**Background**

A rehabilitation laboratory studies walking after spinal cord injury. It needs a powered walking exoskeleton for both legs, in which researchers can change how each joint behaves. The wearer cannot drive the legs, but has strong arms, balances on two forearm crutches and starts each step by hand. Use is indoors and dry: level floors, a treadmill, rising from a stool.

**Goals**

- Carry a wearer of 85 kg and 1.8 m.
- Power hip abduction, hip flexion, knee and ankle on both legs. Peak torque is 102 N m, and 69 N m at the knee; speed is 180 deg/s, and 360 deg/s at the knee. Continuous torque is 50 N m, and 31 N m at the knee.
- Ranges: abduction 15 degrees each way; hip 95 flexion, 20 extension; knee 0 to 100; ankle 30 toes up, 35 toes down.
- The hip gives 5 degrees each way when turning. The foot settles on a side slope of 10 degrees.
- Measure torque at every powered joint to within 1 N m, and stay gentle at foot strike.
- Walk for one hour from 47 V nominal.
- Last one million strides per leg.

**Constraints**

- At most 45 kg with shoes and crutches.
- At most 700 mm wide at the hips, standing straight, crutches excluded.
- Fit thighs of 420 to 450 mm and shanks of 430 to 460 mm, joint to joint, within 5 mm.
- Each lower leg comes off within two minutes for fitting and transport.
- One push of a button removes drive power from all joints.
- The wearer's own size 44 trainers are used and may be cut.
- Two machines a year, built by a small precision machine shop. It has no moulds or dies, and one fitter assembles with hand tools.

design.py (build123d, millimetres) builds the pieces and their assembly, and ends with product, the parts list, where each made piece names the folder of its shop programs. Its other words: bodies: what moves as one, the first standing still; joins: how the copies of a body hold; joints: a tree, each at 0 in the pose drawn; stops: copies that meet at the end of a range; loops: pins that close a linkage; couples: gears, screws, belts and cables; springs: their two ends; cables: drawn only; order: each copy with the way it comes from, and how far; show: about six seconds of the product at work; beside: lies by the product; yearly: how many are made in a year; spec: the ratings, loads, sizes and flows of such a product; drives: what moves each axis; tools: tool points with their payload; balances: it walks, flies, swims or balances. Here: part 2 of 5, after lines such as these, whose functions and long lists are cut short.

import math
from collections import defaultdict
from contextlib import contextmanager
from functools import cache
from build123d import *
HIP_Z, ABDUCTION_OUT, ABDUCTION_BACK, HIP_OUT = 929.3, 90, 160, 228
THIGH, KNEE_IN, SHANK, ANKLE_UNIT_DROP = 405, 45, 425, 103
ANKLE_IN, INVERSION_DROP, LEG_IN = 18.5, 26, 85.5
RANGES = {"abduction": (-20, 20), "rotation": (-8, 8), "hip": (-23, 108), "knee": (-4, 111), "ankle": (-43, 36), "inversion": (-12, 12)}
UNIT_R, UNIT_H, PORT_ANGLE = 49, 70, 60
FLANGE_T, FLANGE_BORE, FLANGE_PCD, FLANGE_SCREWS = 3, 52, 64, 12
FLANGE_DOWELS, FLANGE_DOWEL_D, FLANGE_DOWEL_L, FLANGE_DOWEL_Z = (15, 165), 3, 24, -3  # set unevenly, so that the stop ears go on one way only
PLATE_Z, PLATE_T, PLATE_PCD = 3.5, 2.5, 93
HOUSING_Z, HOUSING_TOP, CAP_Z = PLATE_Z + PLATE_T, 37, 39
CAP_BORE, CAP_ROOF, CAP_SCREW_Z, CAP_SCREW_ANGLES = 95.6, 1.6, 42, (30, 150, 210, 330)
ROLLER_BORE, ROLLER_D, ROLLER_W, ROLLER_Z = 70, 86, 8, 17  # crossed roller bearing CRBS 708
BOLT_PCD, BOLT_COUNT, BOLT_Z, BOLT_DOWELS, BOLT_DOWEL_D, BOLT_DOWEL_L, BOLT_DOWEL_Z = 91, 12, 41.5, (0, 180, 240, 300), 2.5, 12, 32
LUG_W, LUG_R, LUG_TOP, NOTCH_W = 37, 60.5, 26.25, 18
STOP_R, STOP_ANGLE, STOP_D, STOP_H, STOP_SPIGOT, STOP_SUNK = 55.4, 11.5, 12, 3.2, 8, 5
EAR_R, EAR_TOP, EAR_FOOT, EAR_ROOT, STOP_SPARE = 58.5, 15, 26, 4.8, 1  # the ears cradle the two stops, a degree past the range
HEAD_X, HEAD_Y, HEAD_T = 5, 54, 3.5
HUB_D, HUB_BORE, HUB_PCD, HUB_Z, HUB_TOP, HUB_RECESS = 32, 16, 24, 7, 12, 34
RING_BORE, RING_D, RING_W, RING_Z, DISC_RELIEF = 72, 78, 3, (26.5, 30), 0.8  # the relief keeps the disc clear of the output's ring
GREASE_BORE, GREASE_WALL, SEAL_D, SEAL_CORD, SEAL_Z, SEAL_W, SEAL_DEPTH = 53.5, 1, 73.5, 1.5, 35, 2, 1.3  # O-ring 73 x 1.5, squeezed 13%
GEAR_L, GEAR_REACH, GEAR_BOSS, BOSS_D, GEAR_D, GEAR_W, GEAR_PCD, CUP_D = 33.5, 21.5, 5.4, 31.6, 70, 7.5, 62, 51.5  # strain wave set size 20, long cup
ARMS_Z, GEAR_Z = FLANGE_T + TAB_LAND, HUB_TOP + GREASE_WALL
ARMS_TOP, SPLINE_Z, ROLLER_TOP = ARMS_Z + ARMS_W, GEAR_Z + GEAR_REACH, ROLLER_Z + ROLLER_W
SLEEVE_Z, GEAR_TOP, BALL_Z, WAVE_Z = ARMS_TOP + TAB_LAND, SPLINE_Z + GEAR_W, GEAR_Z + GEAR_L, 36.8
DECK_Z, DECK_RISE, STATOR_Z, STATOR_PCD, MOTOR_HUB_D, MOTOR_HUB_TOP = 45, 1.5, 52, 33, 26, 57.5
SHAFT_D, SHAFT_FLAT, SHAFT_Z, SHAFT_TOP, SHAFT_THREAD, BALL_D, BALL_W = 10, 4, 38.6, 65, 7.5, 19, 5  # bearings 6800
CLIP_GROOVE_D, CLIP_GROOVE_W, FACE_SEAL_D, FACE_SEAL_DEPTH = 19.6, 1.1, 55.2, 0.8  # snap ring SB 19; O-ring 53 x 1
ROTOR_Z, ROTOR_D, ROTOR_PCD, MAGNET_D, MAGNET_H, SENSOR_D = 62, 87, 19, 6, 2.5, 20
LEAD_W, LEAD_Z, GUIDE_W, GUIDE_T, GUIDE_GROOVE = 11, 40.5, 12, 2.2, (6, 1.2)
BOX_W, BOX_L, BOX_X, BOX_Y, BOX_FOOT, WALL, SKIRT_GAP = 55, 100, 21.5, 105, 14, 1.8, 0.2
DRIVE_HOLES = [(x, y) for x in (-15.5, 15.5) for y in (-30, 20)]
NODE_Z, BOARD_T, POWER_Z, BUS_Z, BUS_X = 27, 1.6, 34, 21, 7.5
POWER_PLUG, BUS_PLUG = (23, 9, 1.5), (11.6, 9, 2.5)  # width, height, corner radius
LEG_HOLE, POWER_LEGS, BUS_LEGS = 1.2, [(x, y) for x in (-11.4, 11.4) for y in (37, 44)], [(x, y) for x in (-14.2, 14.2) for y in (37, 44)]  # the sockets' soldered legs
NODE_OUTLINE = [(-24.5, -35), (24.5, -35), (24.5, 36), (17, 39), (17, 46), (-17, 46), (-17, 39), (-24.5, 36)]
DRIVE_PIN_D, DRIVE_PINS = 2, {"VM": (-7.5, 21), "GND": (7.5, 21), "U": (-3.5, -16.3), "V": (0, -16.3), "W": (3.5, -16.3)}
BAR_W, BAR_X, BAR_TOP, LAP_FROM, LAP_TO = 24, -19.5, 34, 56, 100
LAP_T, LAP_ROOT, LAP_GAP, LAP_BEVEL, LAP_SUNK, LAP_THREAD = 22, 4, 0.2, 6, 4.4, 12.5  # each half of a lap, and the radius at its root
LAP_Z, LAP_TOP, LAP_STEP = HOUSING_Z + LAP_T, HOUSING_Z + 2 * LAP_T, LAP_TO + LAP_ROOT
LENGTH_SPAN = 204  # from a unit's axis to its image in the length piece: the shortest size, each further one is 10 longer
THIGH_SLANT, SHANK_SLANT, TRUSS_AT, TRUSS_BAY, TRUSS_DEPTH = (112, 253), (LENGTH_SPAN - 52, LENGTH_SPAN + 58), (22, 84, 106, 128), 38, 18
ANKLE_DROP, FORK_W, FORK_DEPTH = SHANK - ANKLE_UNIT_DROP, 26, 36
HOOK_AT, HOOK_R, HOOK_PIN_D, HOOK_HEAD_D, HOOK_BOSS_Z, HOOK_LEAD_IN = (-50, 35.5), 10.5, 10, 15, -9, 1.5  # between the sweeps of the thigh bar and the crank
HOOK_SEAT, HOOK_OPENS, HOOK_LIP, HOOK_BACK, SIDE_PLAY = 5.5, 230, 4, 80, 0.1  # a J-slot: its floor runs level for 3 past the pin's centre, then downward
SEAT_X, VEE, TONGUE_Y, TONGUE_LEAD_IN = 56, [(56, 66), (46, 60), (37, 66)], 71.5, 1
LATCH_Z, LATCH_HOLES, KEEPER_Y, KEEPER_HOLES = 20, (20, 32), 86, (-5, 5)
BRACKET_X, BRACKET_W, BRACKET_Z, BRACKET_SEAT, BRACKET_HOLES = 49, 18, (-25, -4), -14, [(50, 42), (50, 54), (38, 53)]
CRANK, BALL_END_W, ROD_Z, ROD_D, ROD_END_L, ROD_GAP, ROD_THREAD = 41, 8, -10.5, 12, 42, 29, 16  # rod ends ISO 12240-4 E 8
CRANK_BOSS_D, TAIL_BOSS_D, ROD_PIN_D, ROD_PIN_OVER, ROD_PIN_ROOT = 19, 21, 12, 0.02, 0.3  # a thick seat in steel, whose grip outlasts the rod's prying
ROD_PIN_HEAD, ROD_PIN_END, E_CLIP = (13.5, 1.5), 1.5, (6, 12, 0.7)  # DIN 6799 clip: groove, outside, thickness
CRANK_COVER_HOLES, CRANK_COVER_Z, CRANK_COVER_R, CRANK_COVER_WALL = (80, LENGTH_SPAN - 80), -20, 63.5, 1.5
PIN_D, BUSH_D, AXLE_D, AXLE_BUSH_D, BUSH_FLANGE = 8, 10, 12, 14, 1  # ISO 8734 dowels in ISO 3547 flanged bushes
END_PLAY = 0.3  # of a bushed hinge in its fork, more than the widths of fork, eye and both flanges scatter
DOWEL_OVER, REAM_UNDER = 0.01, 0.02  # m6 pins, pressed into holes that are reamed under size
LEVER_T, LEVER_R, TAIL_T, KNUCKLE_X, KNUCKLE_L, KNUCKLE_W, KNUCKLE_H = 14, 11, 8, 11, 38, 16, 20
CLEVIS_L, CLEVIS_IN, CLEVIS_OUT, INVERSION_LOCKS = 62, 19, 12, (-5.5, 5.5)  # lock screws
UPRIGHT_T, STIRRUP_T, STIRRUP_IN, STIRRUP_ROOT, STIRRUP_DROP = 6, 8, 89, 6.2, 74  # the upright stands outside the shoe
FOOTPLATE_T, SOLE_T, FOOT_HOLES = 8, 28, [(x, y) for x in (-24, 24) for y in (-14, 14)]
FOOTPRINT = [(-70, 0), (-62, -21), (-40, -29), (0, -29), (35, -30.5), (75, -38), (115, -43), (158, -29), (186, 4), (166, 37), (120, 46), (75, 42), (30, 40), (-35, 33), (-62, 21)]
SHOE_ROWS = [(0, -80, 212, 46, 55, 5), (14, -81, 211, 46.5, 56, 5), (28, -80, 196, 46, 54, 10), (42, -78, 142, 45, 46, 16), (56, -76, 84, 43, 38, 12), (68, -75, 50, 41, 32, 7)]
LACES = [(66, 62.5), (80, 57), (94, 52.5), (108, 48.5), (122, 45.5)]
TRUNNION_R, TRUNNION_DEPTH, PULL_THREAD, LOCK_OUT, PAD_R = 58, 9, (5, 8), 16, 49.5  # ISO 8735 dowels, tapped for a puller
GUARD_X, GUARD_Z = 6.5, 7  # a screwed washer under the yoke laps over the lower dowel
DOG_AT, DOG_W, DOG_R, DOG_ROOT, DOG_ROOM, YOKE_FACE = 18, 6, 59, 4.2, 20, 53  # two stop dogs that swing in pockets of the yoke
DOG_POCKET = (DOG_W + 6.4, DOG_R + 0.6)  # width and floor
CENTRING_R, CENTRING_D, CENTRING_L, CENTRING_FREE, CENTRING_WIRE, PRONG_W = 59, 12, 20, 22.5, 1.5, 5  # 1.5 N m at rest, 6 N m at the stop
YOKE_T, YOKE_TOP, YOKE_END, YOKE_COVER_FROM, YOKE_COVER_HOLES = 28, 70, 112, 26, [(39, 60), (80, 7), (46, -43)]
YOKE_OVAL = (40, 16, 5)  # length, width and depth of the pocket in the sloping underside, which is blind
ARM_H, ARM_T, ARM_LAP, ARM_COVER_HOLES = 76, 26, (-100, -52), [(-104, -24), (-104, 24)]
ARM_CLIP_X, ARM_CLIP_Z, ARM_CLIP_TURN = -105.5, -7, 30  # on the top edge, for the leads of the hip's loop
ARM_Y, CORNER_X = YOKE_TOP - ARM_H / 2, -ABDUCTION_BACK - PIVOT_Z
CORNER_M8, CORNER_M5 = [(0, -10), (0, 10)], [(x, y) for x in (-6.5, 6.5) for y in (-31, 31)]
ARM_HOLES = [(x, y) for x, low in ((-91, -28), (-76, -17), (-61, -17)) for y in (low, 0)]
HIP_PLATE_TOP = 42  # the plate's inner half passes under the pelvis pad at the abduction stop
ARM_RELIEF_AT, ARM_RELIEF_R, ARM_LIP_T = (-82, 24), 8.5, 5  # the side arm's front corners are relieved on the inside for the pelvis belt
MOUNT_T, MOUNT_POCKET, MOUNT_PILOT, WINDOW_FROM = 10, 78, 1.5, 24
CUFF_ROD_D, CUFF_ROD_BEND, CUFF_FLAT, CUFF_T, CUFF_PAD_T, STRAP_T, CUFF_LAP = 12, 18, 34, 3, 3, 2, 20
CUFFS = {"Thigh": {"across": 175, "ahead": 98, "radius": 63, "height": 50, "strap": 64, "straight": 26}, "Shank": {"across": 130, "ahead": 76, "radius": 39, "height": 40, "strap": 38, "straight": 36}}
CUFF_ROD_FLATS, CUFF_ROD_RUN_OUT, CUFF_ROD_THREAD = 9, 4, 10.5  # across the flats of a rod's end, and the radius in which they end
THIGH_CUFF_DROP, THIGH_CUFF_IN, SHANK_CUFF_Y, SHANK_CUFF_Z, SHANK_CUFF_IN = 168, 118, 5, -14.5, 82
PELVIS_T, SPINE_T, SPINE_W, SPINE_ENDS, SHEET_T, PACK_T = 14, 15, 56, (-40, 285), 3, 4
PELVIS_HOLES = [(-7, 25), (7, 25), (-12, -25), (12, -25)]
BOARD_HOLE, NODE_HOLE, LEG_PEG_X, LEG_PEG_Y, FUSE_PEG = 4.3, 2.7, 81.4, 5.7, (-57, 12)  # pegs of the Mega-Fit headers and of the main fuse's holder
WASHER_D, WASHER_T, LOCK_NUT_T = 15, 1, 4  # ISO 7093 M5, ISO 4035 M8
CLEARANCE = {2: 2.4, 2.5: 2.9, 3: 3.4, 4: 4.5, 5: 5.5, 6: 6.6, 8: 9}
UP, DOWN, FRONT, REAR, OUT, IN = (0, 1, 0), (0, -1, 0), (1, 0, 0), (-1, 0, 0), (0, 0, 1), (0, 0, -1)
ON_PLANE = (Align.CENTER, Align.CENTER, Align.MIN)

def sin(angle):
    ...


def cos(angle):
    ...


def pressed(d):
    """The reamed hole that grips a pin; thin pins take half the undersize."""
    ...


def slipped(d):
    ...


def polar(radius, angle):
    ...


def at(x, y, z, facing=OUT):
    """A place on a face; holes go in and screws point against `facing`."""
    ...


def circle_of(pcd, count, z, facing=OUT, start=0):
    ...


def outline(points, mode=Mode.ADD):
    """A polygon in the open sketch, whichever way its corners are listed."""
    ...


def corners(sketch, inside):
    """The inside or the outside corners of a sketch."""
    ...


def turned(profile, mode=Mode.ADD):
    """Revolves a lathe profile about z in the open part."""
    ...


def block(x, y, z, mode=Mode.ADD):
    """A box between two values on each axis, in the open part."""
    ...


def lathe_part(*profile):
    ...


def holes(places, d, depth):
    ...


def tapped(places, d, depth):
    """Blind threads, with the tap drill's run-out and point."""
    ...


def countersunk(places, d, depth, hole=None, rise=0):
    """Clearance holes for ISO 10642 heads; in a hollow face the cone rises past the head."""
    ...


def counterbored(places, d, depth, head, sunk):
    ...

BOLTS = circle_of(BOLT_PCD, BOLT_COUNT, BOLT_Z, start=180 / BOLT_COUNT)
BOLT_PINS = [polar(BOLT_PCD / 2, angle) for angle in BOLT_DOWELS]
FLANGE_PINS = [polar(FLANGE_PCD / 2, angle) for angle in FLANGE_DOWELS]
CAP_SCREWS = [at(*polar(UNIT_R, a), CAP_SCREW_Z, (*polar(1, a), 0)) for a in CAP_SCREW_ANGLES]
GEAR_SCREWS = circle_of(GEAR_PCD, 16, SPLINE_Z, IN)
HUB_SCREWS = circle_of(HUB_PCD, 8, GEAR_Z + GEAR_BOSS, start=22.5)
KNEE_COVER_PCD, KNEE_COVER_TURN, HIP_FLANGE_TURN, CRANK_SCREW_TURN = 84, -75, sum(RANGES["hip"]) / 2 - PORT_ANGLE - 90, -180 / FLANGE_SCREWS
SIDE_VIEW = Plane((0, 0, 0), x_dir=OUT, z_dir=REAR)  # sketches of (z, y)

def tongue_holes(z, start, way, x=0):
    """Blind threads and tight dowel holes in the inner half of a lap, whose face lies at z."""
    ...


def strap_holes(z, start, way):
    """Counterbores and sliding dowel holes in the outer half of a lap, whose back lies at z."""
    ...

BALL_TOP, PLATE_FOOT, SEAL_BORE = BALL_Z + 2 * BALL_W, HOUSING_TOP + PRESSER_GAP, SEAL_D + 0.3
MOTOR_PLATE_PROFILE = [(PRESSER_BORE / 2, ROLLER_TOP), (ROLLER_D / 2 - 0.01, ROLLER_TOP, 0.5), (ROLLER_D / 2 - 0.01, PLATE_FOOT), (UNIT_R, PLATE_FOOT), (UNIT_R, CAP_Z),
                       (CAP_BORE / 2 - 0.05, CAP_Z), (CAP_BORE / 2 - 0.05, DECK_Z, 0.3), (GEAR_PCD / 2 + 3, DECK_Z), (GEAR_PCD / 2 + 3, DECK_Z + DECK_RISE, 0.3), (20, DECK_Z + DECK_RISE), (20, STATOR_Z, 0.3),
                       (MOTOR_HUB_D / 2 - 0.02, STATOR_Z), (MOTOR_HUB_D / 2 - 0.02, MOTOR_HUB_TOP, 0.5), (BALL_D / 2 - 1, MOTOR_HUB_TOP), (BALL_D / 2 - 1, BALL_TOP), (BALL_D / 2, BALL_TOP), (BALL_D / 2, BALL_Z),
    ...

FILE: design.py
@cache
def make_motor_plate():
    """Its skirt presses the bearing's outer ring, and has a window for the read heads."""
    with BuildPart() as plate:
        turned(MOTOR_PLATE_PROFILE)
        block((-NOTCH_W / 2, NOTCH_W / 2), (0, UNIT_R), (ROLLER_TOP, SEAL_Z - 1), Mode.SUBTRACT)
        with BuildSketch(Plane.XY.offset(LEAD_Z)):
            with Locations((0, GEAR_D / 2 + 11.5)):
                RectangleRounded(LEAD_W, 20, 2.2)
        extrude(amount=DECK_Z - LEAD_Z, mode=Mode.SUBTRACT)
        with BuildSketch(Plane.XY.offset(BOLT_Z)):
            with PolarLocations(BOLT_PCD / 2 + 2, BOLT_COUNT, 180 / BOLT_COUNT):
                SlotCenterToCenter(4, 5)
        extrude(amount=DECK_Z - BOLT_Z, mode=Mode.SUBTRACT)
        holes(BOLTS, 2.7, BOLT_Z - PLATE_FOOT)
        holes([at(x, y, DECK_Z) for x, y in BOLT_PINS], pressed(BOLT_DOWEL_D), DECK_Z - PLATE_FOOT)
        holes([p * Pos(0, 0, -GEAR_W) for p in GEAR_SCREWS], 3, DECK_Z + DECK_RISE - GEAR_TOP)
        tapped(circle_of(STATOR_PCD, 3, STATOR_Z, start=90), 3, 6.5)
        tapped([p * Pos(0, 0, CAP_BORE / 2 - UNIT_R) for p in CAP_SCREWS], 2.5, 6)
    return plate.part


CAP_INSIDE = UNIT_H - CAP_ROOF
CAP_PROFILE = [(CAP_BORE / 2, CAP_Z, 0.3), (UNIT_R, CAP_Z), (UNIT_R, UNIT_H, 1.5), (0, UNIT_H), (0, CAP_INSIDE + 0.4), (SENSOR_D / 2, CAP_INSIDE + 0.4), (SENSOR_D / 2, CAP_INSIDE), (CAP_BORE / 2, CAP_INSIDE, 1)]


@cache
def make_motor_cap():
    with BuildPart() as cap:
        turned(CAP_PROFILE)
        block((-LEAD_W / 2 - 1, LEAD_W / 2 + 1), (40, UNIT_R + 1), (CAP_Z, DECK_Z + 3), Mode.SUBTRACT)
        holes(CAP_SCREWS, CLEARANCE[2.5], 3)
    return cap.part


def guide_profile(depth, bend):
    r, z = CAP_BORE / 2 - 0.05, CAP_INSIDE
    return [(SENSOR_D / 2 + 0.5, z), (r, z, 1.2), (r, DECK_Z + 3.5), (r - depth, DECK_Z + 3.5), (r - depth, z - depth, bend), (SENSOR_D / 2 + 0.5, z - depth)]


@cache
def make_lead_guide():
    """Shuts the motor encoder's lead in against the cap's roof and wall, away from the rotor"""
    with BuildPart() as guide:
        turned(guide_profile(GUIDE_T, 2.5))
        block((-GUIDE_W / 2, GUIDE_W / 2), (0, UNIT_R), (DECK_Z, UNIT_H), Mode.INTERSECT)
        with BuildPart(mode=Mode.SUBTRACT):
            turned(guide_profile(GUIDE_GROOVE[1], 2.5))
            block((-GUIDE_GROOVE[0] / 2, GUIDE_GROOVE[0] / 2), (0, UNIT_R), (DECK_Z, UNIT_H), Mode.INTERSECT)
    return guide.part


SHAFT_PROFILE = [(0, SHAFT_Z), (SHAFT_D / 2, SHAFT_Z, 0.4), (SHAFT_D / 2, BALL_TOP), (6.25, BALL_TOP), (6.25, ROTOR_Z - 3.5), (13, ROTOR_Z - 3.5, 0.3), (13, ROTOR_Z, 0.3),
                 (SHAFT_D / 2 - 0.01, ROTOR_Z), (SHAFT_D / 2 - 0.01, SHAFT_TOP, 0.3), (0, SHAFT_TOP)]


@cache
def make_input_shaft():
    """Austenitic, so that it leaves the field of the encoder's magnet alone"""
    with BuildPart() as shaft:
        turned(SHAFT_PROFILE)
        block((-5, 5), (SHAFT_FLAT - 0.02, 6), (SHAFT_Z, BALL_Z - 1), Mode.SUBTRACT)
        holes([at(0, 0, SHAFT_TOP)], MAGNET_D + 0.1, MAGNET_H)
        holes(circle_of(ROTOR_PCD, 3, ROTOR_Z, start=90), 3, 3.5)
        tapped([at(0, 0, SHAFT_Z, IN)], 4, SHAFT_THREAD)
    return shaft.part


STOP_FOOT = PLATE_T + STOP_SUNK
STOP_PROFILE = [(CLEARANCE[4] / 2, -STOP_FOOT), (STOP_SPIGOT / 2 - 0.01, -STOP_FOOT, 0.4), (STOP_SPIGOT / 2 - 0.01, 0), (STOP_D / 2, 0), (STOP_D / 2, STOP_H, 0.2), (4.5, STOP_H), (CLEARANCE[4] / 2, STOP_H - 2.25)]


@cache
def make_stop_bush():
    """Its spigot takes the blow in the housing; the screw only keeps it in."""
    with BuildPart() as stop:
        turned(STOP_PROFILE)
    return stop.part


# from the port to the centre of an ear's cradle, at the end of the range
CRADLE_R = STOP_R - UNIT_R
STOP_SPAN = STOP_ANGLE + STOP_SPARE - math.degrees((CRADLE_R - STOP_D / 2) / STOP_R)


def ear(angle, way):
    """A stop ear in the open sketch. Its cradle is centred at the angle, and its back lies anticlockwise (1) or clockwise (-1)."""
    def on_cradle(turn):
        return Vector(polar(STOP_R, angle)) + Vector(polar(CRADLE_R, angle + way * turn))

    with BuildLine() as rim:
        cradle = ThreePointArc(on_cradle(180), on_cradle(120), on_cradle(64))
        Polyline(cradle @ 1, polar(EAR_R, angle + way * EAR_TOP), polar(UNIT_R - 0.5, angle + way * EAR_FOOT), polar(UNIT_R - 4, angle), cradle @ 0)
    make_face(rim.edges())


def output_flange(ears, back=0, lobes=(), turn=0):
    """The output ring with its stop ears, the first clockwise of the port; back thickens it toward the leg."""
    with BuildPart() as flange:
        with BuildSketch(Plane.XY.offset(-back)) as plan:
            Circle(UNIT_R)
            for angle, way in zip(ears, (-1, 1)):
                ear(angle, way)
            fillet(corners(plan, inside=True), EAR_ROOT)
            if lobes:
                add(lobes)
                fillet(corners(plan, inside=True), 3.2)
        extrude(amount=FLANGE_T + back)
        holes([at(0, 0, FLANGE_T)], FLANGE_BORE, FLANGE_T + back)
        holes([Rot(0, 0, turn) * at(x, y, FLANGE_T) for x, y in FLANGE_PINS], slipped(FLANGE_DOWEL_D), FLANGE_T + back)
        if back:
            countersunk(circle_of(FLANGE_PCD, FLANGE_SCREWS, -back, IN, turn), 3, FLANGE_T + back)
        else:
            holes(circle_of(FLANGE_PCD, FLANGE_SCREWS, FLANGE_T), 3.2, FLANGE_T)
    return flange.part


@cache
def make_hip_flange():
    half = STOP_SPAN + (RANGES["hip"][1] - RANGES["hip"][0]) / 2
    return output_flange((90 - half, 90 + half))


@cache
def make_abduction_flange():
    half = STOP_SPAN + RANGES["abduction"][1]
    return output_flange((90 - half, 90 + half))


KNEE_PIN = (HOOK_AT[0], HOOK_AT[1] - ANKLE_UNIT_DROP)
TONGUE_Z, POST_FOOT = (HOUSING_Z + SIDE_PLAY, BAR_TOP - SIDE_PLAY), TONGUE_Y - ANKLE_UNIT_DROP


@cache
def make_knee_flange_r():
    """With the boss for the hook's pin, and the post whose tongue stands in the ankle housing's vee, between two cheeks."""
    vee = [(x, y - ANKLE_UNIT_DROP) for x, y in VEE]
    with BuildSketch() as foot:
        outline([(SEAT_X, -3), (SEAT_X, POST_FOOT), (30, POST_FOOT), (30, -3)])
    with BuildSketch() as lobe:
        with BuildLine():
            nose = CenterArc(KNEE_PIN, HOOK_HEAD_D / 2, 155, 150)
            Polyline(nose @ 1, nose @ 1 + (nose % 1) * 60, nose @ 0 - (nose % 0) * 50, nose @ 0)
        make_face()
    with BuildPart(mode=Mode.PRIVATE) as post:
        with BuildSketch(Plane.XY.offset(TONGUE_Z[0])) as tongue:
            outline([(SEAT_X, -3), *vee, (25, -28), (30, -3)])
            fillet(tongue.vertices().sort_by(Axis.Y)[0], 4)
        extrude(amount=TONGUE_Z[1] - TONGUE_Z[0])
        chamfer([e for e in post.edges().filter_by(Plane.XY) if e.center().Y < vee[0][1]], TONGUE_LEAD_IN)
        extrude(foot.sketch.moved(Pos(0, 0, FLANGE_T)), TONGUE_Z[0] - FLANGE_T, dir=OUT)
        Cylinder(UNIT_R + 2, 2 * UNIT_H, mode=Mode.SUBTRACT)
    with BuildPart() as flange:
        add(output_flange((PORT_ANGLE - STOP_SPAN + RANGES["knee"][0], PORT_ANGLE + STOP_SPAN + RANGES["knee"][1]), FLANGE_T, (foot.sketch, lobe.sketch)))
        add(post.part)
        with Locations(KNEE_PIN):
            add(lathe_part((0, HOOK_BOSS_Z), (HOOK_HEAD_D / 2, HOOK_BOSS_Z), (HOOK_HEAD_D / 2, HOUSING_Z - SIDE_PLAY, HOOK_LEAD_IN), (0, HOUSING_Z - SIDE_PLAY)))
        holes([at(*KNEE_PIN, HOUSING_Z)], pressed(HOOK_PIN_D), HOUSING_Z - HOOK_BOSS_Z)
        holes(circle_of(KNEE_COVER_PCD, 3, FLANGE_T, start=90 + KNEE_COVER_TURN), 3, 2 * FLANGE_T)
        tapped([at(SEAT_X, KEEPER_Y - ANKLE_UNIT_DROP, LATCH_Z + z, FRONT) for z in KEEPER_HOLES], 3, 6)
    return flange.part


@cache
def make_crank_flange_r():
    with BuildSketch() as lobe:
        with Locations((-CRANK, 0)):
            Circle(CRANK_BOSS_D / 2)
    with BuildPart() as flange:
        add(output_flange((-STOP_SPAN - PORT_ANGLE - RANGES["ankle"][1], STOP_SPAN - PORT_ANGLE - RANGES["ankle"][0]), FLANGE_T, (lobe.sketch,), CRANK_SCREW_TURN))
        with BuildSketch(Plane.XY.offset(ROD_Z + BALL_END_W / 2)):
            add(lobe.sketch)
            with PolarLocations(FLANGE_PCD / 2, FLANGE_SCREWS, CRANK_SCREW_TURN):
                Circle(4.2, mode=Mode.SUBTRACT)  # room for the countersink
        extrude(amount=-FLANGE_T - ROD_Z - BALL_END_W / 2)
        holes([at(-CRANK, 0, FLANGE_T)], pressed(ROD_PIN_D), 10)
        holes([at(-CRANK, 0, FLANGE_T)], ROD_PIN_HEAD[0] + 0.5, ROD_PIN_HEAD[1])
    return flange.part


@cache
def make_node_board():
    with BuildPart() as board:
        with BuildSketch() as plan:
            outline(NODE_OUTLINE)
            fillet(plan.vertices(), 1)
            with Locations(*DRIVE_HOLES):
                Circle(NODE_HOLE / 2, mode=Mode.SUBTRACT)
            with Locations(*DRIVE_PINS.values()):
                Circle(DRIVE_PIN_D / 2, mode=Mode.SUBTRACT)
            round_holes(POWER_LEGS + BUS_LEGS, LEG_HOLE)
        extrude(amount=BOARD_T)
    return board.part


# ---------------------------------------------------------------- bought parts of the actuator
def ring(bore, outside, width, z=0):
    return lathe_part((bore / 2, z), (outside / 2, z), (outside / 2, z + width), (bore / 2, z + width))


def make_roller_inner_ring():
    return ring(ROLLER_BORE, 77.8, ROLLER_W, ROLLER_Z)


def make_roller_outer_ring():
    return ring(78, ROLLER_D, ROLLER_W, ROLLER_Z)


def make_ball_inner_ring():
    return ring(SHAFT_D, 12.9, BALL_W)


def make_ball_outer_ring():
    return ring(13.4, BALL_D, BALL_W)


def make_encoder_ring():
    return ring(RING_BORE, RING_D, RING_W)


@cache
def make_snap_ring():
    with BuildPart() as clip:
        add(ring(16.1, CLIP_GROOVE_D, 1))
        block((-2, 2), (0, 12), (0, 1), Mode.SUBTRACT)
    return clip.part


@cache
def make_o_ring(bore, cord):
    with BuildPart() as seal:
        Torus((bore + cord) / 2, cord / 2)
    return seal.part


def make_magnet():
    return lathe_part((0, 0), (MAGNET_D / 2, 0, 0.2), (MAGNET_D / 2, MAGNET_H, 0.2), (0, MAGNET_H))


@cache
def make_flexspline():
    with BuildPart() as cup:
        boss, floor = GEAR_Z + GEAR_BOSS, GEAR_Z + 3
        turned([(HUB_BORE / 2, GEAR_Z), (BOSS_D / 2, GEAR_Z), (BOSS_D / 2, floor), (CUP_D / 2, floor), (CUP_D / 2, GEAR_TOP - 0.3), (CUP_D / 2 - 0.5, GEAR_TOP - 0.3), (CUP_D / 2 - 0.5, floor + 0.5),
                (BOSS_D / 2, floor + 0.5), (BOSS_D / 2, boss), (HUB_BORE / 2, boss)])
        holes(HUB_SCREWS, 5.5, GEAR_BOSS)
    return cup.part


@cache
def make_circular_spline():
    with BuildPart() as spline:
        turned([(CUP_D / 2 + 0.2, SPLINE_Z, 0.3), (GEAR_D / 2 - 0.01, SPLINE_Z), (GEAR_D / 2 - 0.01, GEAR_TOP, 0.4), (CUP_D / 2 + 0.2, GEAR_TOP)])
        holes(GEAR_SCREWS, 3.5, GEAR_W)
    return spline.part


@cache
def make_wave_generator():
    with BuildPart() as plug:
        turned([(2.25, WAVE_Z), (8, WAVE_Z), (8, SPLINE_Z - 1), (CUP_D / 2 - 0.6, SPLINE_Z - 1, 0.4), (CUP_D / 2 - 0.6, GEAR_TOP - 0.5), (6.25, GEAR_TOP - 0.5), (6.25, BALL_Z),
                (SHAFT_D / 2 + 0.01, BALL_Z), (SHAFT_D / 2 + 0.01, SHAFT_Z - 0.3), (2.25, SHAFT_Z - 0.3)])
        block((-3.2, 3.2), (SHAFT_FLAT, 5.1), (SHAFT_Z - 0.3, BALL_Z - 1.5))
    return plug.part


@cache
def make_stator():
    with BuildPart() as stator:
        turned([(MOTOR_HUB_D / 2, STATOR_Z), (28, STATOR_Z), (28, 49.5), (30, 47.5), (37.5, 47.5), (38.5, 49.5), (40, 49.5), (40, 58.5), (38.5, 58.5), (37.5, 60.5), (30, 60.5), (28, 58.5), (28, STATOR_Z + 2.5), (MOTOR_HUB_D / 2, STATOR_Z + 2.5)])
        with BuildSketch(Plane.XY.offset(DECK_Z)):
            with PolarLocations(36, 18, 0):
                Rectangle(11, 1.5)
        extrude(amount=20, mode=Mode.SUBTRACT)
        block((-3.5, 3.5), (37, 39), (LEAD_Z + 1, 50))
        holes(circle_of(STATOR_PCD, 3, STATOR_Z + 2.5, start=90), CLEARANCE[3], 3)
    return stator.part


@cache
def make_rotor():
    with BuildPart() as rotor:
        r = ROTOR_D / 2
        turned([(SHAFT_D / 2, ROTOR_Z), (16, ROTOR_Z), (24, 63), (r - 3, 63), (r - 3, 47.5), (r, 47.5), (r, 62.5), (r - 2, 64.5), (23, 64.5), (16, ROTOR_Z + 2), (SHAFT_D / 2, ROTOR_Z + 2)])
        holes(circle_of(64, 6, 66), 13, 4)
        countersunk(circle_of(ROTOR_PCD, 3, ROTOR_Z + 2, start=90), 3, 2)
    return rotor.part


@cache
def make_motor_encoder():
    with BuildPart() as encoder:
        top = CAP_INSIDE + 0.4
        turned([(0, top - 1.6), (SENSOR_D / 2 - 0.1, top - 1.6), (SENSOR_D / 2 - 0.1, top), (0, top)])
        block((-2.5, 2.5), (-2.5, 2.5), (top - 2.8, top - 1.6))
        block((-3, 3), (6, 9), (top - 3, top - 1.6))
    return encoder.part


@cache
def make_read_head():
    with BuildPart() as head:
        block((-NOTCH_W / 2 + 1, NOTCH_W / 2 - 1), (38, LUG_R - 1.5), (0, HEAD_T))
        Cylinder(RING_D / 2 + 0.4, 10, mode=Mode.SUBTRACT)
        holes([at(x, HEAD_Y, HEAD_T) for x in (-HEAD_X, HEAD_X)], 2.7, HEAD_T)
    return head.part


@cache
def make_motor_drive():
    with BuildPart() as drive:
        block((-20, 20), (-35, 25), (HOUSING_Z, NODE_Z - 3))
        with Locations(*[(x, y, HOUSING_Z) for x, y in DRIVE_HOLES]):
            Cylinder(2.6, NODE_Z - HOUSING_Z, align=ON_PLANE)
        holes([at(x, y, NODE_Z) for x, y in DRIVE_HOLES], 2.7, NODE_Z)
    return drive.part


def plug_nose(width, height, x, z, mode):
    """The keyed part of a plug that goes into its socket."""
    with BuildSketch(Plane.XZ.offset(-BOX_L / 2 + 11)) as section:
        w, h = width / 2, height / 2
        outline([(x - w, z - h), (x + w, z - h), (x + w, z + h - 1.5), (x + w - 1.5, z + h), (x - w + 1.5, z + h), (x - w, z + h - 1.5)])
    extrude(section.sketch, -8.5, mode=mode)


@cache
def make_power_socket():
    with BuildPart() as socket:
        block((-12, 12), (35, BOX_L / 2 - 2.5), (NODE_Z + BOARD_T, POWER_Z + 5))
        with Locations(*[(x, y, NODE_Z + 0.1) for x, y in POWER_LEGS]):
            Cylinder(LEG_HOLE / 2 - 0.1, BOARD_T, align=ON_PLANE)
        plug_nose(21, 7.5, 0, POWER_Z, Mode.SUBTRACT)
    return socket.part


@cache
def make_bus_socket():
    with BuildPart() as socket:
        block((-15, 15), (33, BOX_L / 2 - 2.5), (BUS_Z - 6, NODE_Z))
        with Locations(*[(x, y, NODE_Z) for x, y in BUS_LEGS]):
            Cylinder(LEG_HOLE / 2 - 0.1, BOARD_T + 0.8, align=ON_PLANE)
        for x in (-BUS_X, BUS_X):
            plug_nose(10, 7.5, x, BUS_Z, Mode.SUBTRACT)
    return socket.part


PLUG_END = BOX_L / 2 + 16


def lead_plug(body, nose, z):
    with BuildPart() as plug:
        with BuildSketch(Plane.XZ.offset(-PLUG_END)):
            with Locations((0, z)):
                RectangleRounded(*body)
        extrude(amount=PLUG_END - BOX_L / 2 + 2.5)
        plug_nose(nose, 7.5, 0, z, Mode.ADD)
    return plug.part


@cache
def make_power_plug():
    return lead_plug(POWER_PLUG, 21, POWER_Z)


@cache
def make_bus_plug():
    return lead_plug(BUS_PLUG, 10, BUS_Z)


@cache
def make_lamp():
    with BuildPart() as lamp:
        turned([(0, -1), (2.9, -1), (2.9, 0), (2.5, 0), (2.5, 5.1), (1.8, 6.9), (0, 7.6)])
        block((-1.5, 1.5), (-0.25, 0.25), (-5, -1))
    return lamp.part


# ================================================================ hip
def flange_mount(x, turn):
    """Pilot, pocket, screw and dowel holes for an output flange that lies on z = 0, in the open part."""
    with Locations((x, 0)):
        add(lathe_part((0, 0), (FLANGE_BORE / 2 - 0.08, 0), (FLANGE_BORE / 2 - 0.08, MOUNT_PILOT, 0.4), (0, MOUNT_PILOT)))
    holes([at(x, 0, -MOUNT_T)], MOUNT_POCKET, 30)
    holes([at(x, 0, MOUNT_PILOT)], 44, 30)
    countersunk([Pos(x, 0) * p for p in circle_of(FLANGE_PCD, FLANGE_SCREWS, -MOUNT_T, IN, turn)], 3, MOUNT_T, 3.2)
    holes([Pos(x, 0) * Rot(0, 0, turn) * at(*pin, 0) for pin in FLANGE_PINS], slipped(FLANGE_DOWEL_D), 1 - FLANGE_DOWEL_Z)


@cache
def make_pelvis_member():
    with BuildPart() as member:
        with BuildSketch() as plan:
            Rectangle(2 * ABDUCTION_OUT, 80)
            with Locations((-ABDUCTION_OUT, 0), (ABDUCTION_OUT, 0)):
                Circle(UNIT_R)
            fillet(corners(plan, inside=True), 10)
        extrude(amount=-PELVIS_T)
        for x in (-ABDUCTION_OUT, ABDUCTION_OUT):
            flange_mount(x, math.copysign(90, x))
        holes([at(x, y, 0) for x, y in PELVIS_HOLES], CLEARANCE[6], PELVIS_T)
    return member.part


YOKE_INSIDE = TRUNNION_R + BUSH_FLANGE + END_PLAY / 2
YOKE_OUTSIDE = [(-10, YOKE_TOP), (YOKE_END, YOKE_TOP), (YOKE_END, YOKE_TOP - ARM_H), (92, YOKE_TOP - ARM_H), (32, -YOKE_TOP), (-10, -YOKE_TOP)]
YOKE_SLOPE = [Vector(0, y, z) for z, y in YOKE_OUTSIDE[3:5]]
YOKE_UNDERSIDE = Plane(sum(YOKE_SLOPE, Vector()) / 2, x_dir=FRONT, z_dir=Vector(FRONT).cross(YOKE_SLOPE[0] - YOKE_SLOPE[1]))

@cache
def make_hip_yoke():
    with BuildPart() as yoke:
        with BuildSketch(SIDE_VIEW) as side:
            outline([*YOKE_OUTSIDE, (-10, -YOKE_INSIDE), (28, -YOKE_INSIDE), (YOKE_FACE, -24), (YOKE_FACE, 24), (28, YOKE_INSIDE), (-10, YOKE_INSIDE)])
            outline([(53, 61), (86, 61), (86, 20), (66, 20), (62, 36)], Mode.SUBTRACT)
            fillet(corners(side, inside=True), 5.5)
            outline([(YOKE_FACE - 1, -8.2), (YOKE_FACE + 7.2, 0), (YOKE_FACE - 1, 8.2)], Mode.SUBTRACT)
            with Locations((CENTRING_R + 1, 0)):
                SlotOverall(22, PRONG_W + 2, mode=Mode.SUBTRACT)
        extrude(amount=YOKE_T / 2, both=True)
        with BuildSketch(Plane.XY.offset(CENTRING_R + CENTRING_D / 2 + 0.3)):
            RectangleRounded(CENTRING_L, 19, 3.2)
        extrude(amount=-20, mode=Mode.SUBTRACT)
        with BuildSketch(Plane.XY.offset(DOG_POCKET[1])):
            with Locations((0, -DOG_AT), (0, DOG_AT)):
                RectangleRounded(DOG_ROOM, DOG_POCKET[0], 3.2)
        extrude(amount=-15, mode=Mode.SUBTRACT)
        with BuildSketch(YOKE_UNDERSIDE):
            SlotOverall(*YOKE_OVAL[:2], rotation=90)
        extrude(amount=-YOKE_OVAL[2], mode=Mode.SUBTRACT)
        holes([at(0, YOKE_TOP, 0, UP)], BUSH_D, 2 * YOKE_TOP)
        holes([at(0, -YOKE_TOP, LOCK_OUT, DOWN)], 6, 12)
        holes([at(GUARD_X, -YOKE_TOP, GUARD_Z, DOWN)], 5, 12)
        tapped([at(x, ARM_Y + y, YOKE_END) for x, y in CORNER_M8], 8, 15)
        tapped([at(x, ARM_Y + y, YOKE_END) for x, y in CORNER_M5], 5, 9)
        tapped([at(way * YOKE_T / 2, y, z, (way, 0, 0)) for z, y in YOKE_COVER_HOLES for way in (1, -1)], 4, 7.5)
    return yoke.part


def yoke_cover_body(inset):
    with BuildPart() as body:
        with BuildSketch(Plane.XY.offset(-inset)) as plan:
            outline([(YOKE_COVER_FROM, 68), (YOKE_END - 3, 68), (YOKE_END - 3, -4), (91, -4), (33, -66), (YOKE_COVER_FROM, -66)])
            fillet(plan.vertices(), 4)
            if inset:
                offset(amount=-inset)
        extrude(amount=40)
        turned([(57 + inset, -5), (57 + inset, 30 - inset), (63 - inset / 2, 30 - inset), (78 - inset / 2, 12 - inset), (140, 8 - inset), (140, -5)], Mode.INTERSECT)
    return body.part


@cache
def make_yoke_cover_r():
    with BuildPart() as cover:
        add(yoke_cover_body(0))
        add(yoke_cover_body(WALL), mode=Mode.SUBTRACT)
        with BuildPart(mode=Mode.PRIVATE) as bosses:
            with Locations(*YOKE_COVER_HOLES):
                Cylinder(6, 30, align=ON_PLANE)
            add(yoke_cover_body(0.5), mode=Mode.INTERSECT)
        add(bosses.part)
        holes([at(x, y, 43) for x, y in YOKE_COVER_HOLES], 8, 39)
        holes([at(x, y, 4) for x, y in YOKE_COVER_HOLES], CLEARANCE[4], 5)
        block((50, 62), (-7, 7), (-1, 14), Mode.SUBTRACT)
    return cover.part


@cache
def make_side_arm():
    """The exchangeable piece that sets the hip's depth. It is turned over for the left leg, so its reliefs and holes are alike above and below."""
    rear = CORNER_X - YOKE_T / 2
    with BuildPart() as arm:
        with BuildSketch():
            with Locations(((rear + ARM_LAP[1]) / 2, 0)):
                RectangleRounded(ARM_LAP[1] - rear, ARM_H, 2)
        extrude(amount=-ARM_T)
        block((ARM_LAP[0] - 0.2, 0), (-ARM_H, ARM_H), (-ARM_T, -ARM_T / 2), Mode.SUBTRACT)
        with BuildSketch(Plane.XY.offset(-ARM_LIP_T)):
            with Locations(ARM_RELIEF_AT):
                RectangleRounded(ARM_H, ARM_H, ARM_RELIEF_R, align=Align.MIN)
            mirror(about=Plane.XZ)
        extrude(amount=-ARM_T, mode=Mode.SUBTRACT)
        with BuildSketch():
            with Locations((CORNER_X + 3, 0)):
                RectangleRounded(28, 40, 5.5)
        extrude(amount=-14, mode=Mode.SUBTRACT)
        with BuildSketch():
            with GridLocations(0, ARM_H + 4, 1, 2):
                with Locations((CORNER_X - 1.5, 0)):
                    RectangleRounded(37, 30, 5.5)
        extrude(amount=-8, mode=Mode.SUBTRACT)
        with BuildSketch() as truss:
            for way in (1, -1):
                outline([(-156, way * 33), (-111, way * 33), (-111, way * 5)])
            outline([(-158, -27), (-114, 0), (-158, 27)])
            fillet(truss.vertices(), 5.2)
        extrude(amount=-(ARM_T - 4), mode=Mode.SUBTRACT)
        holes([at(CORNER_X + x, y, 0) for x, y in CORNER_M8], CLEARANCE[8], ARM_T)
        holes([at(CORNER_X + x, y, 0) for x, y in CORNER_M5], CLEARANCE[5], ARM_T)
        counterbored([at(x, y, 0) for x, y in ARM_HOLES] + [at(x, -y, 0) for x, y in ARM_HOLES if y], 6, ARM_T, 11, 6.5)
        tapped([at(x, y, 0) for x, y in ARM_COVER_HOLES], 3, 7)
        tapped([at(ARM_CLIP_X, way[1] * ARM_H / 2, ARM_CLIP_Z, way) for way in (UP, DOWN)], 4, 8)
    return arm.part


@cache
def make_arm_cover():
    with BuildPart() as cover:
        with BuildSketch() as plan:
            front, y = ARM_LAP[1] - 3, ARM_H / 2 - 1
            outline([(-161, -y + 10), (-151, -y), (front, -y), (front, y), (-151, y), (-161, y - 10)])
            fillet(plan.vertices(), 3)
        extrude(amount=4)
        chamfer(cover.edges().group_by(Axis.Z)[-1], 1.5)
        countersunk([at(x, y, 4) for x, y in ARM_COVER_HOLES], 3, 4)
    return cover.part


@cache
def make_hip_plate_r():
    with BuildPart() as plate:
        with BuildSketch() as plan:
            Circle(UNIT_R)
            outline([(ARM_LAP[0], YOKE_TOP - ARM_H), (-62, YOKE_TOP - ARM_H), (-30, -36), (0, HIP_PLATE_TOP), (ARM_LAP[0], HIP_PLATE_TOP)])
            fillet(corners(plan, inside=True), 6.5)
            fillet(corners(plan, inside=False), 2)
        extrude(amount=-ARM_T)
        block((-120, ARM_LAP[1] + 0.2), (-60, 80), (-ARM_T / 2, 0), Mode.SUBTRACT)
        block((-UNIT_R, UNIT_R), (HIP_PLATE_TOP, YOKE_TOP), (-ARM_T, -ARM_T / 2), Mode.SUBTRACT)
        flange_mount(0, HIP_FLANGE_TURN)
        holes([at(x, ARM_Y + y, -ARM_T / 2) for x, y in ARM_HOLES], 6, ARM_T / 2)
        with BuildSketch(Plane.YZ.offset(WINDOW_FROM)):
            with Locations((0, -17.5)):
                with GridLocations(20, 0, 3, 1):
                    RectangleRounded(16, 11, 3.2)
        extrude(amount=40, mode=Mode.SUBTRACT)
    return plate.part


# ================================================================ thigh and shank
THIGH_LEAN = math.degrees(math.atan2(KNEE_IN, THIGH_SLANT[1] - THIGH_SLANT[0]))
TRUSS_FACE = Plane((0, -THIGH_SLANT[0], HOUSING_Z), x_dir=FRONT, z_dir=(0, sin(THIGH_LEAN), -cos(THIGH_LEAN)))
THIGH_ROD_Z = (HOUSING_Z + BAR_TOP) / 2 - (THIGH_CUFF_DROP - THIGH_SLANT[0]) * math.tan(math.radians(THIGH_LEAN))
THIGH_ROD_SEAT = Pos(0, -THIGH_CUFF_DROP, THIGH_ROD_Z) * at(0, 0, 0, TRUSS_FACE.z_dir)
# (z, y) from a unit's axis: the end of a lap's outer half, which clears the tongue's root, and the tongue of a bar
LAP_NOSE = [(LAP_TOP, LAP_FROM + LAP_GAP + LAP_BEVEL), (LAP_TOP - LAP_BEVEL, LAP_FROM + LAP_GAP), (LAP_Z + LAP_ROOT, LAP_FROM + LAP_GAP), (LAP_Z, LAP_FROM + LAP_GAP + LAP_ROOT)]
BAR_TONGUE = [(z, LENGTH_SPAN - y) for z, y in ((HOUSING_Z, LAP_TO), (LAP_Z, LAP_TO), (LAP_Z, LAP_FROM), (BAR_TOP, LAP_FROM))]


def rod_seat(place, length):
    """The seat of a cuff rod's flatted end, along x in the open part."""
    with BuildSketch(Plane(place * SIDE_VIEW.location)) as section:
        Circle(CUFF_ROD_D / 2 + 0.05)
        Rectangle(2 * CUFF_ROD_D, CUFF_ROD_FLATS, mode=Mode.INTERSECT)
    extrude(section.sketch, length / 2, both=True, mode=Mode.SUBTRACT)


@cache
def make_thigh_bar():
    """Deepest at the hip, where it laps onto the housing; its lower end is a tongue for the length piece."""
    with BuildPart() as bar:
        with BuildSketch(SIDE_VIEW) as side:
            top = [(z, -y) for z, y in (*LAP_NOSE, (LAP_Z, LAP_STEP), (HOUSING_Z, LAP_STEP))]
            foot = [(z - KNEE_IN, y - THIGH) for z, y in BAR_TONGUE]
            outline([*top, (HOUSING_Z, -THIGH_SLANT[0]), (HOUSING_Z - KNEE_IN, -THIGH_SLANT[1]), *foot, (BAR_TOP - KNEE_IN, -THIGH_SLANT[1]), (LAP_TOP, -THIGH_SLANT[0])])
            fillet(corners(side, inside=True), LAP_ROOT)
        extrude(amount=BAR_W / 2, both=True)
        with BuildSketch(TRUSS_FACE) as truss:
            for k, along in enumerate(TRUSS_AT):
                x = 9.5 * (-1) ** k
                outline([(x, along - TRUSS_BAY / 2), (x, along + TRUSS_BAY / 2), (-x * 1.1, along)])
            fillet(truss.vertices(), 3.2)
        extrude(amount=-TRUSS_DEPTH, mode=Mode.SUBTRACT)
        strap_holes(LAP_TOP, 0, -1)
        tongue_holes(LAP_Z - KNEE_IN, LENGTH_SPAN - THIGH, -1)
        rod_seat(Pos(0, -THIGH_CUFF_DROP, THIGH_ROD_Z), BAR_W)
        holes([THIGH_ROD_SEAT * Pos(0, 0, 15)], 8, 15)
    return bar.part


@cache
def make_length_piece():
    """Laps over the tongues of a housing and a bar. It is changed for a longer one to fit the wearer; on the shank, push rod and crank cover are changed with it."""
    with BuildPart() as piece:
        with BuildSketch(SIDE_VIEW):
            outline([*LAP_NOSE, *[(z, LENGTH_SPAN - y) for z, y in LAP_NOSE[::-1]]])
        extrude(amount=BAR_W / 2, both=True)
        strap_holes(LAP_TOP, 0, 1)
        strap_holes(LAP_TOP, LENGTH_SPAN, -1)
    return piece.part


@cache
def make_shank_bar():
    inner, outer = -ANKLE_IN - FORK_W / 2, -ANKLE_IN + FORK_W / 2
    with BuildPart() as bar:
        with BuildSketch(SIDE_VIEW) as side:
            end = -ANKLE_DROP - BAR_W / 2
            outline([*[(z, -y) for z, y in BAR_TONGUE[::-1]], (HOUSING_Z, -SHANK_SLANT[0]), (inner, -SHANK_SLANT[1]), (inner, end), (outer, end), (outer, -SHANK_SLANT[1]), (BAR_TOP, -SHANK_SLANT[0])])
            fillet(corners(side, inside=True), LAP_ROOT)
            with Locations((-ANKLE_IN, -ANKLE_DROP)):
                SlotOverall(2 * FORK_DEPTH, LEVER_T + 2 * BUSH_FLANGE + END_PLAY, rotation=90, mode=Mode.SUBTRACT)
        extrude(amount=BAR_W / 2, both=True)
        with BuildSketch(Plane.XY.offset(inner)):
            with Locations((0, -ANKLE_DROP)):
                Rectangle(BAR_W + 2, BAR_W, align=(Align.CENTER, Align.MAX))
                Circle(BAR_W / 2, mode=Mode.SUBTRACT)
        extrude(amount=FORK_W, mode=Mode.SUBTRACT)
        tongue_holes(LAP_Z, -LENGTH_SPAN, 1)
        holes([at(0, -ANKLE_DROP, outer)], pressed(AXLE_D), FORK_W)
        tapped([at(0, -CRANK_COVER_HOLES[1], HOUSING_Z, IN)], 4, 9.5)
    return bar.part


HOOK_PIN_L, HOOK_W = HOUSING_Z - HOOK_BOSS_Z, BAR_TOP + SIDE_PLAY - HOUSING_Z
HOOK_PIN_TOP = HOOK_W + 4


def hook_pin_profile(stock=0):
    r = (HOOK_PIN_D + DOWEL_OVER) / 2 + stock
    return [(0, -HOOK_PIN_L), (r, -HOOK_PIN_L, 0.5 + stock), (r, HOOK_W), (HOOK_HEAD_D / 2, HOOK_W, HOOK_LEAD_IN), (HOOK_HEAD_D / 2, HOOK_PIN_TOP, 0.5), (0, HOOK_PIN_TOP)]


@cache
def make_hook_pin():
    """Hardened and ground; pressed in until its end is flush. Its head and the flange's boss lead the hook in."""
    with BuildPart() as pin:
        turned(hook_pin_profile())
    return pin.part


ROD_PIN_SEAT, ROD_PIN_GROOVE = TAIL_T, TAIL_T + BALL_END_W + 0.05
ROD_PIN_L = ROD_PIN_GROOVE + E_CLIP[2] + 0.05 + ROD_PIN_END


def rod_pin_profile(stock=0):
    seat, journal, (head, high) = (ROD_PIN_D + ROD_PIN_OVER) / 2 + stock, (PIN_D - DOWEL_OVER) / 2 + stock, ROD_PIN_HEAD
    return [(0, -ROD_PIN_L), (journal, -ROD_PIN_L, 0.4 + stock), (journal, ROD_PIN_END - ROD_PIN_L), (E_CLIP[0] / 2, ROD_PIN_END - ROD_PIN_L), (E_CLIP[0] / 2, -ROD_PIN_GROOVE), (journal, -ROD_PIN_GROOVE),
            (journal, -ROD_PIN_SEAT - stock, ROD_PIN_ROOT), (seat, -ROD_PIN_SEAT - stock, 0.4 + stock), (seat, 0), (head / 2, 0), (head / 2, high, 0.3), (0, high)]


@cache
def make_rod_pin():
    """Hardened and ground; its seat is pressed into crank or lever up to the head, and the rod end's ball sits on the thinner journal"""
    with BuildPart() as pin:
        turned(rod_pin_profile())
    return pin.part


@cache
def make_e_clip():
    with BuildPart() as clip:
        add(ring(E_CLIP[0], E_CLIP[1], E_CLIP[2]))
        block((-0.42 * E_CLIP[0], 0.42 * E_CLIP[0]), (0, E_CLIP[1]), (0, E_CLIP[2]), Mode.SUBTRACT)
    return clip.part


KNEE_COVER_SCREWS = circle_of(KNEE_COVER_PCD, 3, -11, IN, 90)


@cache
def make_knee_cover():
    with BuildPart() as cover:
        turned([(0, -11), (UNIT_R, -11, 1), (UNIT_R, -8.5), (0, -8.5)])
        with Locations(*circle_of(KNEE_COVER_PCD, 3, -8.5, start=90)):
            Cylinder(4.5, 8.5 - FLANGE_T, align=ON_PLANE)
        countersunk(KNEE_COVER_SCREWS, 3, 8)
    return cover.part


CRANK_COVER_SCREWS = [at(BAR_X, -y, HOUSING_Z - 4, IN) for y in CRANK_COVER_HOLES]


def crank_cover_body(w):
    with BuildPart() as body:
        with BuildSketch(Plane.XY.offset(CRANK_COVER_Z + w)):
            Circle(CRANK_COVER_R - w)
            step, foot = 54 - LENGTH_SPAN, -46 - LENGTH_SPAN
            outline([(-56 + w, 0), (-67 + w, foot), (-32.2 - w, foot), (-32.2 - w, step + w), (-7.5 - w, step + w), (-7.5 - w, 0)])
            front, top = BRACKET_X - BRACKET_W / 2 - 1 - w, 50 - w
            outline([(front, -70), (70, -70), (70, 70), (-70, 70), (-70, top), (front - 15 + 0.6 * w, top), (front, top - 15 + 0.6 * w)], Mode.SUBTRACT)
        extrude(amount=FLANGE_T - CRANK_COVER_Z)
        fillet(body.edges().filter_by(Axis.Z), 4 - w)
        chamfer(body.edges().group_by(Axis.Z)[0], 1.2 - w / 2)
    return body.part


@cache
def make_crank_cover_r():
    """Keeps fingers and clothes from the crank, its stops and the push rod."""
    with BuildPart() as cover:
        add(crank_cover_body(0))
        add(crank_cover_body(CRANK_COVER_WALL), mode=Mode.SUBTRACT)
        block((-70, 70), (10, 70), (-FLANGE_T - 0.5, 10), Mode.SUBTRACT)
        block((BRACKET_X - BRACKET_W / 2 - 5, 70), (-70, 70), (-FLANGE_T - 0.5, 10), Mode.SUBTRACT)
        block((-70, HOOK_AT[0] + HOOK_R), (HOOK_AT[1] - 18, 70), (HOOK_BOSS_Z - 1, 10), Mode.SUBTRACT)
        block((-70, 0), (-LENGTH_SPAN - 56, -LENGTH_SPAN - 34), (CRANK_COVER_Z - 1, 10), Mode.SUBTRACT)
        block((BRACKET_X - BRACKET_W / 2 - 5, 70), (SHANK_CUFF_Y - WASHER_D / 2 - 0.5, SHANK_CUFF_Y + WASHER_D / 2 + 0.5), (CRANK_COVER_Z - 1, 10), Mode.SUBTRACT)
        block((-9.5, -7.5), (-CRANK_COVER_HOLES[0], 49), (CRANK_COVER_Z + 1, -FLANGE_T - 1))  # the side wall runs on as a rib, clear of the rod end
        with Locations(*[(BAR_X, -y, CRANK_COVER_Z) for y in CRANK_COVER_HOLES]):
            Cylinder(5.5, HOUSING_Z - CRANK_COVER_Z, align=ON_PLANE)
        counterbored([at(BAR_X, -y, CRANK_COVER_Z, IN) for y in CRANK_COVER_HOLES], 4, 30, 8, HOUSING_Z - CRANK_COVER_Z - 4)
    return cover.part


ROD_L = math.hypot(BAR_X, ANKLE_DROP)
PUSH_ROD_PROFILE = [(0, ROD_GAP), (ROD_D / 2, ROD_GAP, 0.3), (ROD_D / 2, ROD_L - ROD_GAP, 0.3), (0, ROD_L - ROD_GAP)]


@cache
def make_push_rod():
    with BuildPart() as rod:
        turned(PUSH_ROD_PROFILE)
        tapped([at(0, 0, ROD_GAP, IN), at(0, 0, ROD_L - ROD_GAP)], 8, ROD_THREAD)
    return rod.part


@cache
def make_rod_end():
    with BuildPart() as eye:
        Cylinder(12, 6)
        with Locations(at(0, 10, 0, UP)):
            Cylinder(4, ROD_END_L - 10, align=ON_PLANE)
        Cylinder(6.55, 10, mode=Mode.SUBTRACT)
    return eye.part


def make_rod_end_ball():
    return lathe_part((4, -BALL_END_W / 2, 0.5), (5.1, -BALL_END_W / 2), (6.5, -3), (6.5, 3), (5.1, BALL_END_W / 2), (4, BALL_END_W / 2, 0.5))


@cache
def make_ankle_lever():
    top = KNUCKLE_H / 2 - INVERSION_DROP
    ends = (KNUCKLE_X - KNUCKLE_L / 2, KNUCKLE_X + KNUCKLE_L / 2)
    with BuildPart() as lever:
        with BuildSketch() as side:
            Circle(LEVER_R)
            with Locations((-CRANK / 2, 0)):
                SlotCenterToCenter(CRANK, 16)
            with Locations((-CRANK, 0)):
                Circle(TAIL_BOSS_D / 2)
            outline([(ends[0], 0), (ends[0], top - 2), (ends[1], top - 2), (ends[1], top), (6, 8)])
            fillet(corners(side, inside=True), 3.2)
        extrude(amount=LEVER_T / 2, both=True)
        for faces in ((-LEVER_T, -TAIL_T / 2), (TAIL_T / 2, LEVER_T)):
            block((-2 * CRANK, -LEVER_R - 6), (-LEVER_R, LEVER_R), faces, Mode.SUBTRACT)
        block(ends, (top - KNUCKLE_H, top), (-KNUCKLE_W / 2, KNUCKLE_W / 2))
        holes([at(0, 0, LEVER_T / 2)], AXLE_BUSH_D, LEVER_T)
        holes([at(ends[1], -INVERSION_DROP, 0, FRONT)], BUSH_D, KNUCKLE_L)
        holes([at(-CRANK, 0, TAIL_T / 2)], pressed(ROD_PIN_D), TAIL_T)
        holes([at(KNUCKLE_X, top - KNUCKLE_H, 0, DOWN)], 5, KNUCKLE_H / 2)
    return lever.part


# ================================================================ foot
# The bracket's web meets a corner of the lever's knuckle at the end of the range.
CLEVIS_WEB = KNUCKLE_W / 2 * cos(RANGES["inversion"][1]) + KNUCKLE_H / 2 * sin(RANGES["inversion"][1])
CLEVIS_GAP, FOOT_IN, INSOLE_LEAD_X = KNUCKLE_L / 2 + BUSH_FLANGE + END_PLAY / 2, LEG_IN - ANKLE_IN, CLEVIS_L / 2 + 5


@cache
def make_foot_bracket():
    """Clevis of the inversion hinge, upright and the stirrup under the footplate, in one piece for the ankle's whole torque."""
    head, upright, floor = KNUCKLE_H / 2, UPRIGHT_T - CLEVIS_IN, STIRRUP_T - STIRRUP_DROP
    with BuildPart() as bracket:
        with BuildSketch(SIDE_VIEW) as side:
            outline([(CLEVIS_OUT, head), (CLEVIS_OUT, -head), (upright, -head), (upright, -STIRRUP_DROP), (-STIRRUP_IN, -STIRRUP_DROP), (-STIRRUP_IN, floor), (-CLEVIS_IN, floor), (-CLEVIS_IN, head)])
            fillet(corners(side, inside=True), STIRRUP_ROOT)
            fillet(corners(side, inside=False), 1.2)
        extrude(amount=CLEVIS_L / 2, both=True)
        with BuildSketch(Plane.XZ.offset(-head)):
            outline([(-CLEVIS_GAP, -CLEVIS_WEB), (CLEVIS_GAP, -CLEVIS_WEB), (CLEVIS_GAP, CLEVIS_OUT), (-CLEVIS_GAP, CLEVIS_OUT)])
            with Locations((CLEVIS_GAP - 2, 2 - CLEVIS_WEB), (2 - CLEVIS_GAP, 2 - CLEVIS_WEB)):  # corner reliefs
                Circle(3.2)
        extrude(amount=KNUCKLE_H + 2, mode=Mode.SUBTRACT)
        holes([at(CLEVIS_L / 2, 0, 0, FRONT)], pressed(PIN_D), CLEVIS_L)
        holes([at(0, y, -CLEVIS_IN, IN) for y in INVERSION_LOCKS], 6, CLEVIS_IN - CLEVIS_WEB)
        holes([at(x, floor, y - FOOT_IN, UP) for x, y in FOOT_HOLES], 5, STIRRUP_T)
    return bracket.part


@cache
def footprint():
    with BuildSketch() as plan:
        with BuildLine():
            Spline(FOOTPRINT, periodic=True)
        make_face()
    return plan.sketch


@cache
def make_footplate_r():
    """Lies flush in the sole."""
    with BuildPart() as plate:
        extrude(footprint(), FOOTPLATE_T, dir=OUT)
        countersunk([at(x, y, FOOTPLATE_T) for x, y in FOOT_HOLES], 5, FOOTPLATE_T)
    return plate.part


@cache
def make_insole_r():
    with BuildPart() as insole:
        extrude(footprint(), 2, dir=OUT)
    return insole.part


def shoe_section(z, heel, toe, back, ball):
    length = toe - heel
    side = [(heel + 9, 0.66 * back), (heel + 34, 0.97 * back), (heel + 0.45 * length, back), (heel + 0.7 * length, ball), (heel + 0.9 * length, 0.7 * ball)]
    points = [(heel, 0), *[(x, -y) for x, y in side], (toe, 0), *side[::-1]]
    return Face(Wire([Edge.make_spline([(x, y + 5 * (max(x, 0) / 200) ** 2, z) for x, y in points], periodic=True, parameters=list(range(len(points) + 1)))]))


@cache
def make_shoe_upper_r():
    with BuildPart() as upper:
        loft([shoe_section(*row[:5]) for row in SHOE_ROWS])
        loft([shoe_section(z + (k == 5) - (k == 0), heel + 4, toe - cap, back - 3.5, ball - 3.5) for k, (z, heel, toe, back, ball, cap) in enumerate(SHOE_ROWS)], mode=Mode.SUBTRACT)
        with Locations(at(-8, 0, 88, UP)):
            Cylinder(56, 120, mode=Mode.SUBTRACT)
        for x, z in LACES:
            with BuildLine(mode=Mode.PRIVATE) as lace:
                ThreePointArc((x - 7, -20, z - 6), (x, 1, z + 0.5), (x - 7, 22, z - 6))
            with BuildSketch(Plane(lace.line @ 0, z_dir=lace.line % 0)):
                Circle(2.4)
            sweep(path=lace.line)
    return upper.part


@cache
def make_shoe_tongue_r():
    with BuildPart() as tongue:
        top = SHOE_ROWS[-1][0]
        with BuildSketch(Plane.XZ):
            outline([(34, top), (37, top), (33, top + 20), (30, top + 20)])
        revolve(axis=Axis.Z, revolution_arc=48)
        mirror(about=Plane.XZ)
    return tongue.part


@cache
def make_shoe_sole_r():
    """The bed for the footplate, and the slots by which stirrup and insole lead come in from the side, are cut by hand into the shoe as sold"""
    _, heel, toe, back, ball, _ = SHOE_ROWS[0]
    root, low = CLEVIS_IN - FOOT_IN + STIRRUP_ROOT + 0.5, -FOOTPLATE_T - STIRRUP_T
    with BuildPart() as sole:
        loft([shoe_section(z, heel - grow, toe + grow, back + grow, ball + grow) for z, grow in ((-SOLE_T, 0), (-SOLE_T + 8, 3), (0, 1))])
        extrude(footprint(), FOOTPLATE_T, dir=IN, mode=Mode.SUBTRACT)
        with BuildSketch(Plane.YZ):
            outline([(STIRRUP_IN - FOOT_IN + 1, low), (STIRRUP_IN - FOOT_IN + 1, -FOOTPLATE_T), (root, -FOOTPLATE_T), (root - FOOTPLATE_T, 0), (-FOOT_IN, 0), (-FOOT_IN, low)])
        extrude(amount=CLEVIS_L / 2 + 1, both=True, mode=Mode.SUBTRACT)
        block((INSOLE_LEAD_X - 2, INSOLE_LEAD_X + 2), (-FOOT_IN, 0), (-4, 0), Mode.SUBTRACT)
        with BuildSketch(Plane.XZ):
            with BuildLine():
                ThreePointArc((130, -SOLE_T - 0.1), (175, -SOLE_T + 3), (220, -SOLE_T + 14))
                Polyline((220, -SOLE_T + 14), (220, -SOLE_T - 5), (130, -SOLE_T - 5), (130, -SOLE_T - 0.1))
            make_face()
        extrude(amount=70, both=True, mode=Mode.SUBTRACT)
    return sole.part


# ================================================================ cuffs
CUFF_ROD_SEATS = {"Thigh": (BAR_X - BAR_W / 2, BAR_X + BAR_W / 2), "Shank": (BRACKET_X - BRACKET_W / 2, BRACKET_X + BRACKET_W / 2)}
CUFF_ROD_FLAT = CUFF_ROD_FLATS / 2 - 0.025


def cuff_rod(kind):
    """Runs forward along x, then inward across the leg. The flats lie above and below, where they take least from its strength against the cuff's push."""
    cuff, (rear, front) = CUFFS[kind], CUFF_ROD_SEATS[kind]
    with BuildPart() as rod:
        with BuildLine():
            FilletPolyline((rear, 0, 0), (cuff["ahead"], 0, 0), (cuff["ahead"], 0, -cuff["across"]), radius=CUFF_ROD_BEND)
        with BuildSketch(Plane.YZ.offset(rear)):
            Circle(CUFF_ROD_D / 2)
        sweep()
        with BuildSketch():
            with Locations(*[(rear, way * (CUFF_ROD_FLAT + CUFF_ROD_D / 2)) for way in (1, -1)]):
                RectangleRounded(2 * (front - rear + CUFF_ROD_RUN_OUT), CUFF_ROD_D, CUFF_ROD_RUN_OUT)
        extrude(amount=CUFF_ROD_D, both=True, mode=Mode.SUBTRACT)
        tapped([at(rear, 0, 0, REAR)], 5, CUFF_ROD_THREAD)
    return rod.part


@cache
def make_thigh_cuff_rod():
    return cuff_rod("Thigh")


@cache
def make_shank_cuff_rod():
    return cuff_rod("Shank")


BRACKET_FOOT = SHANK_CUFF_Y - 14
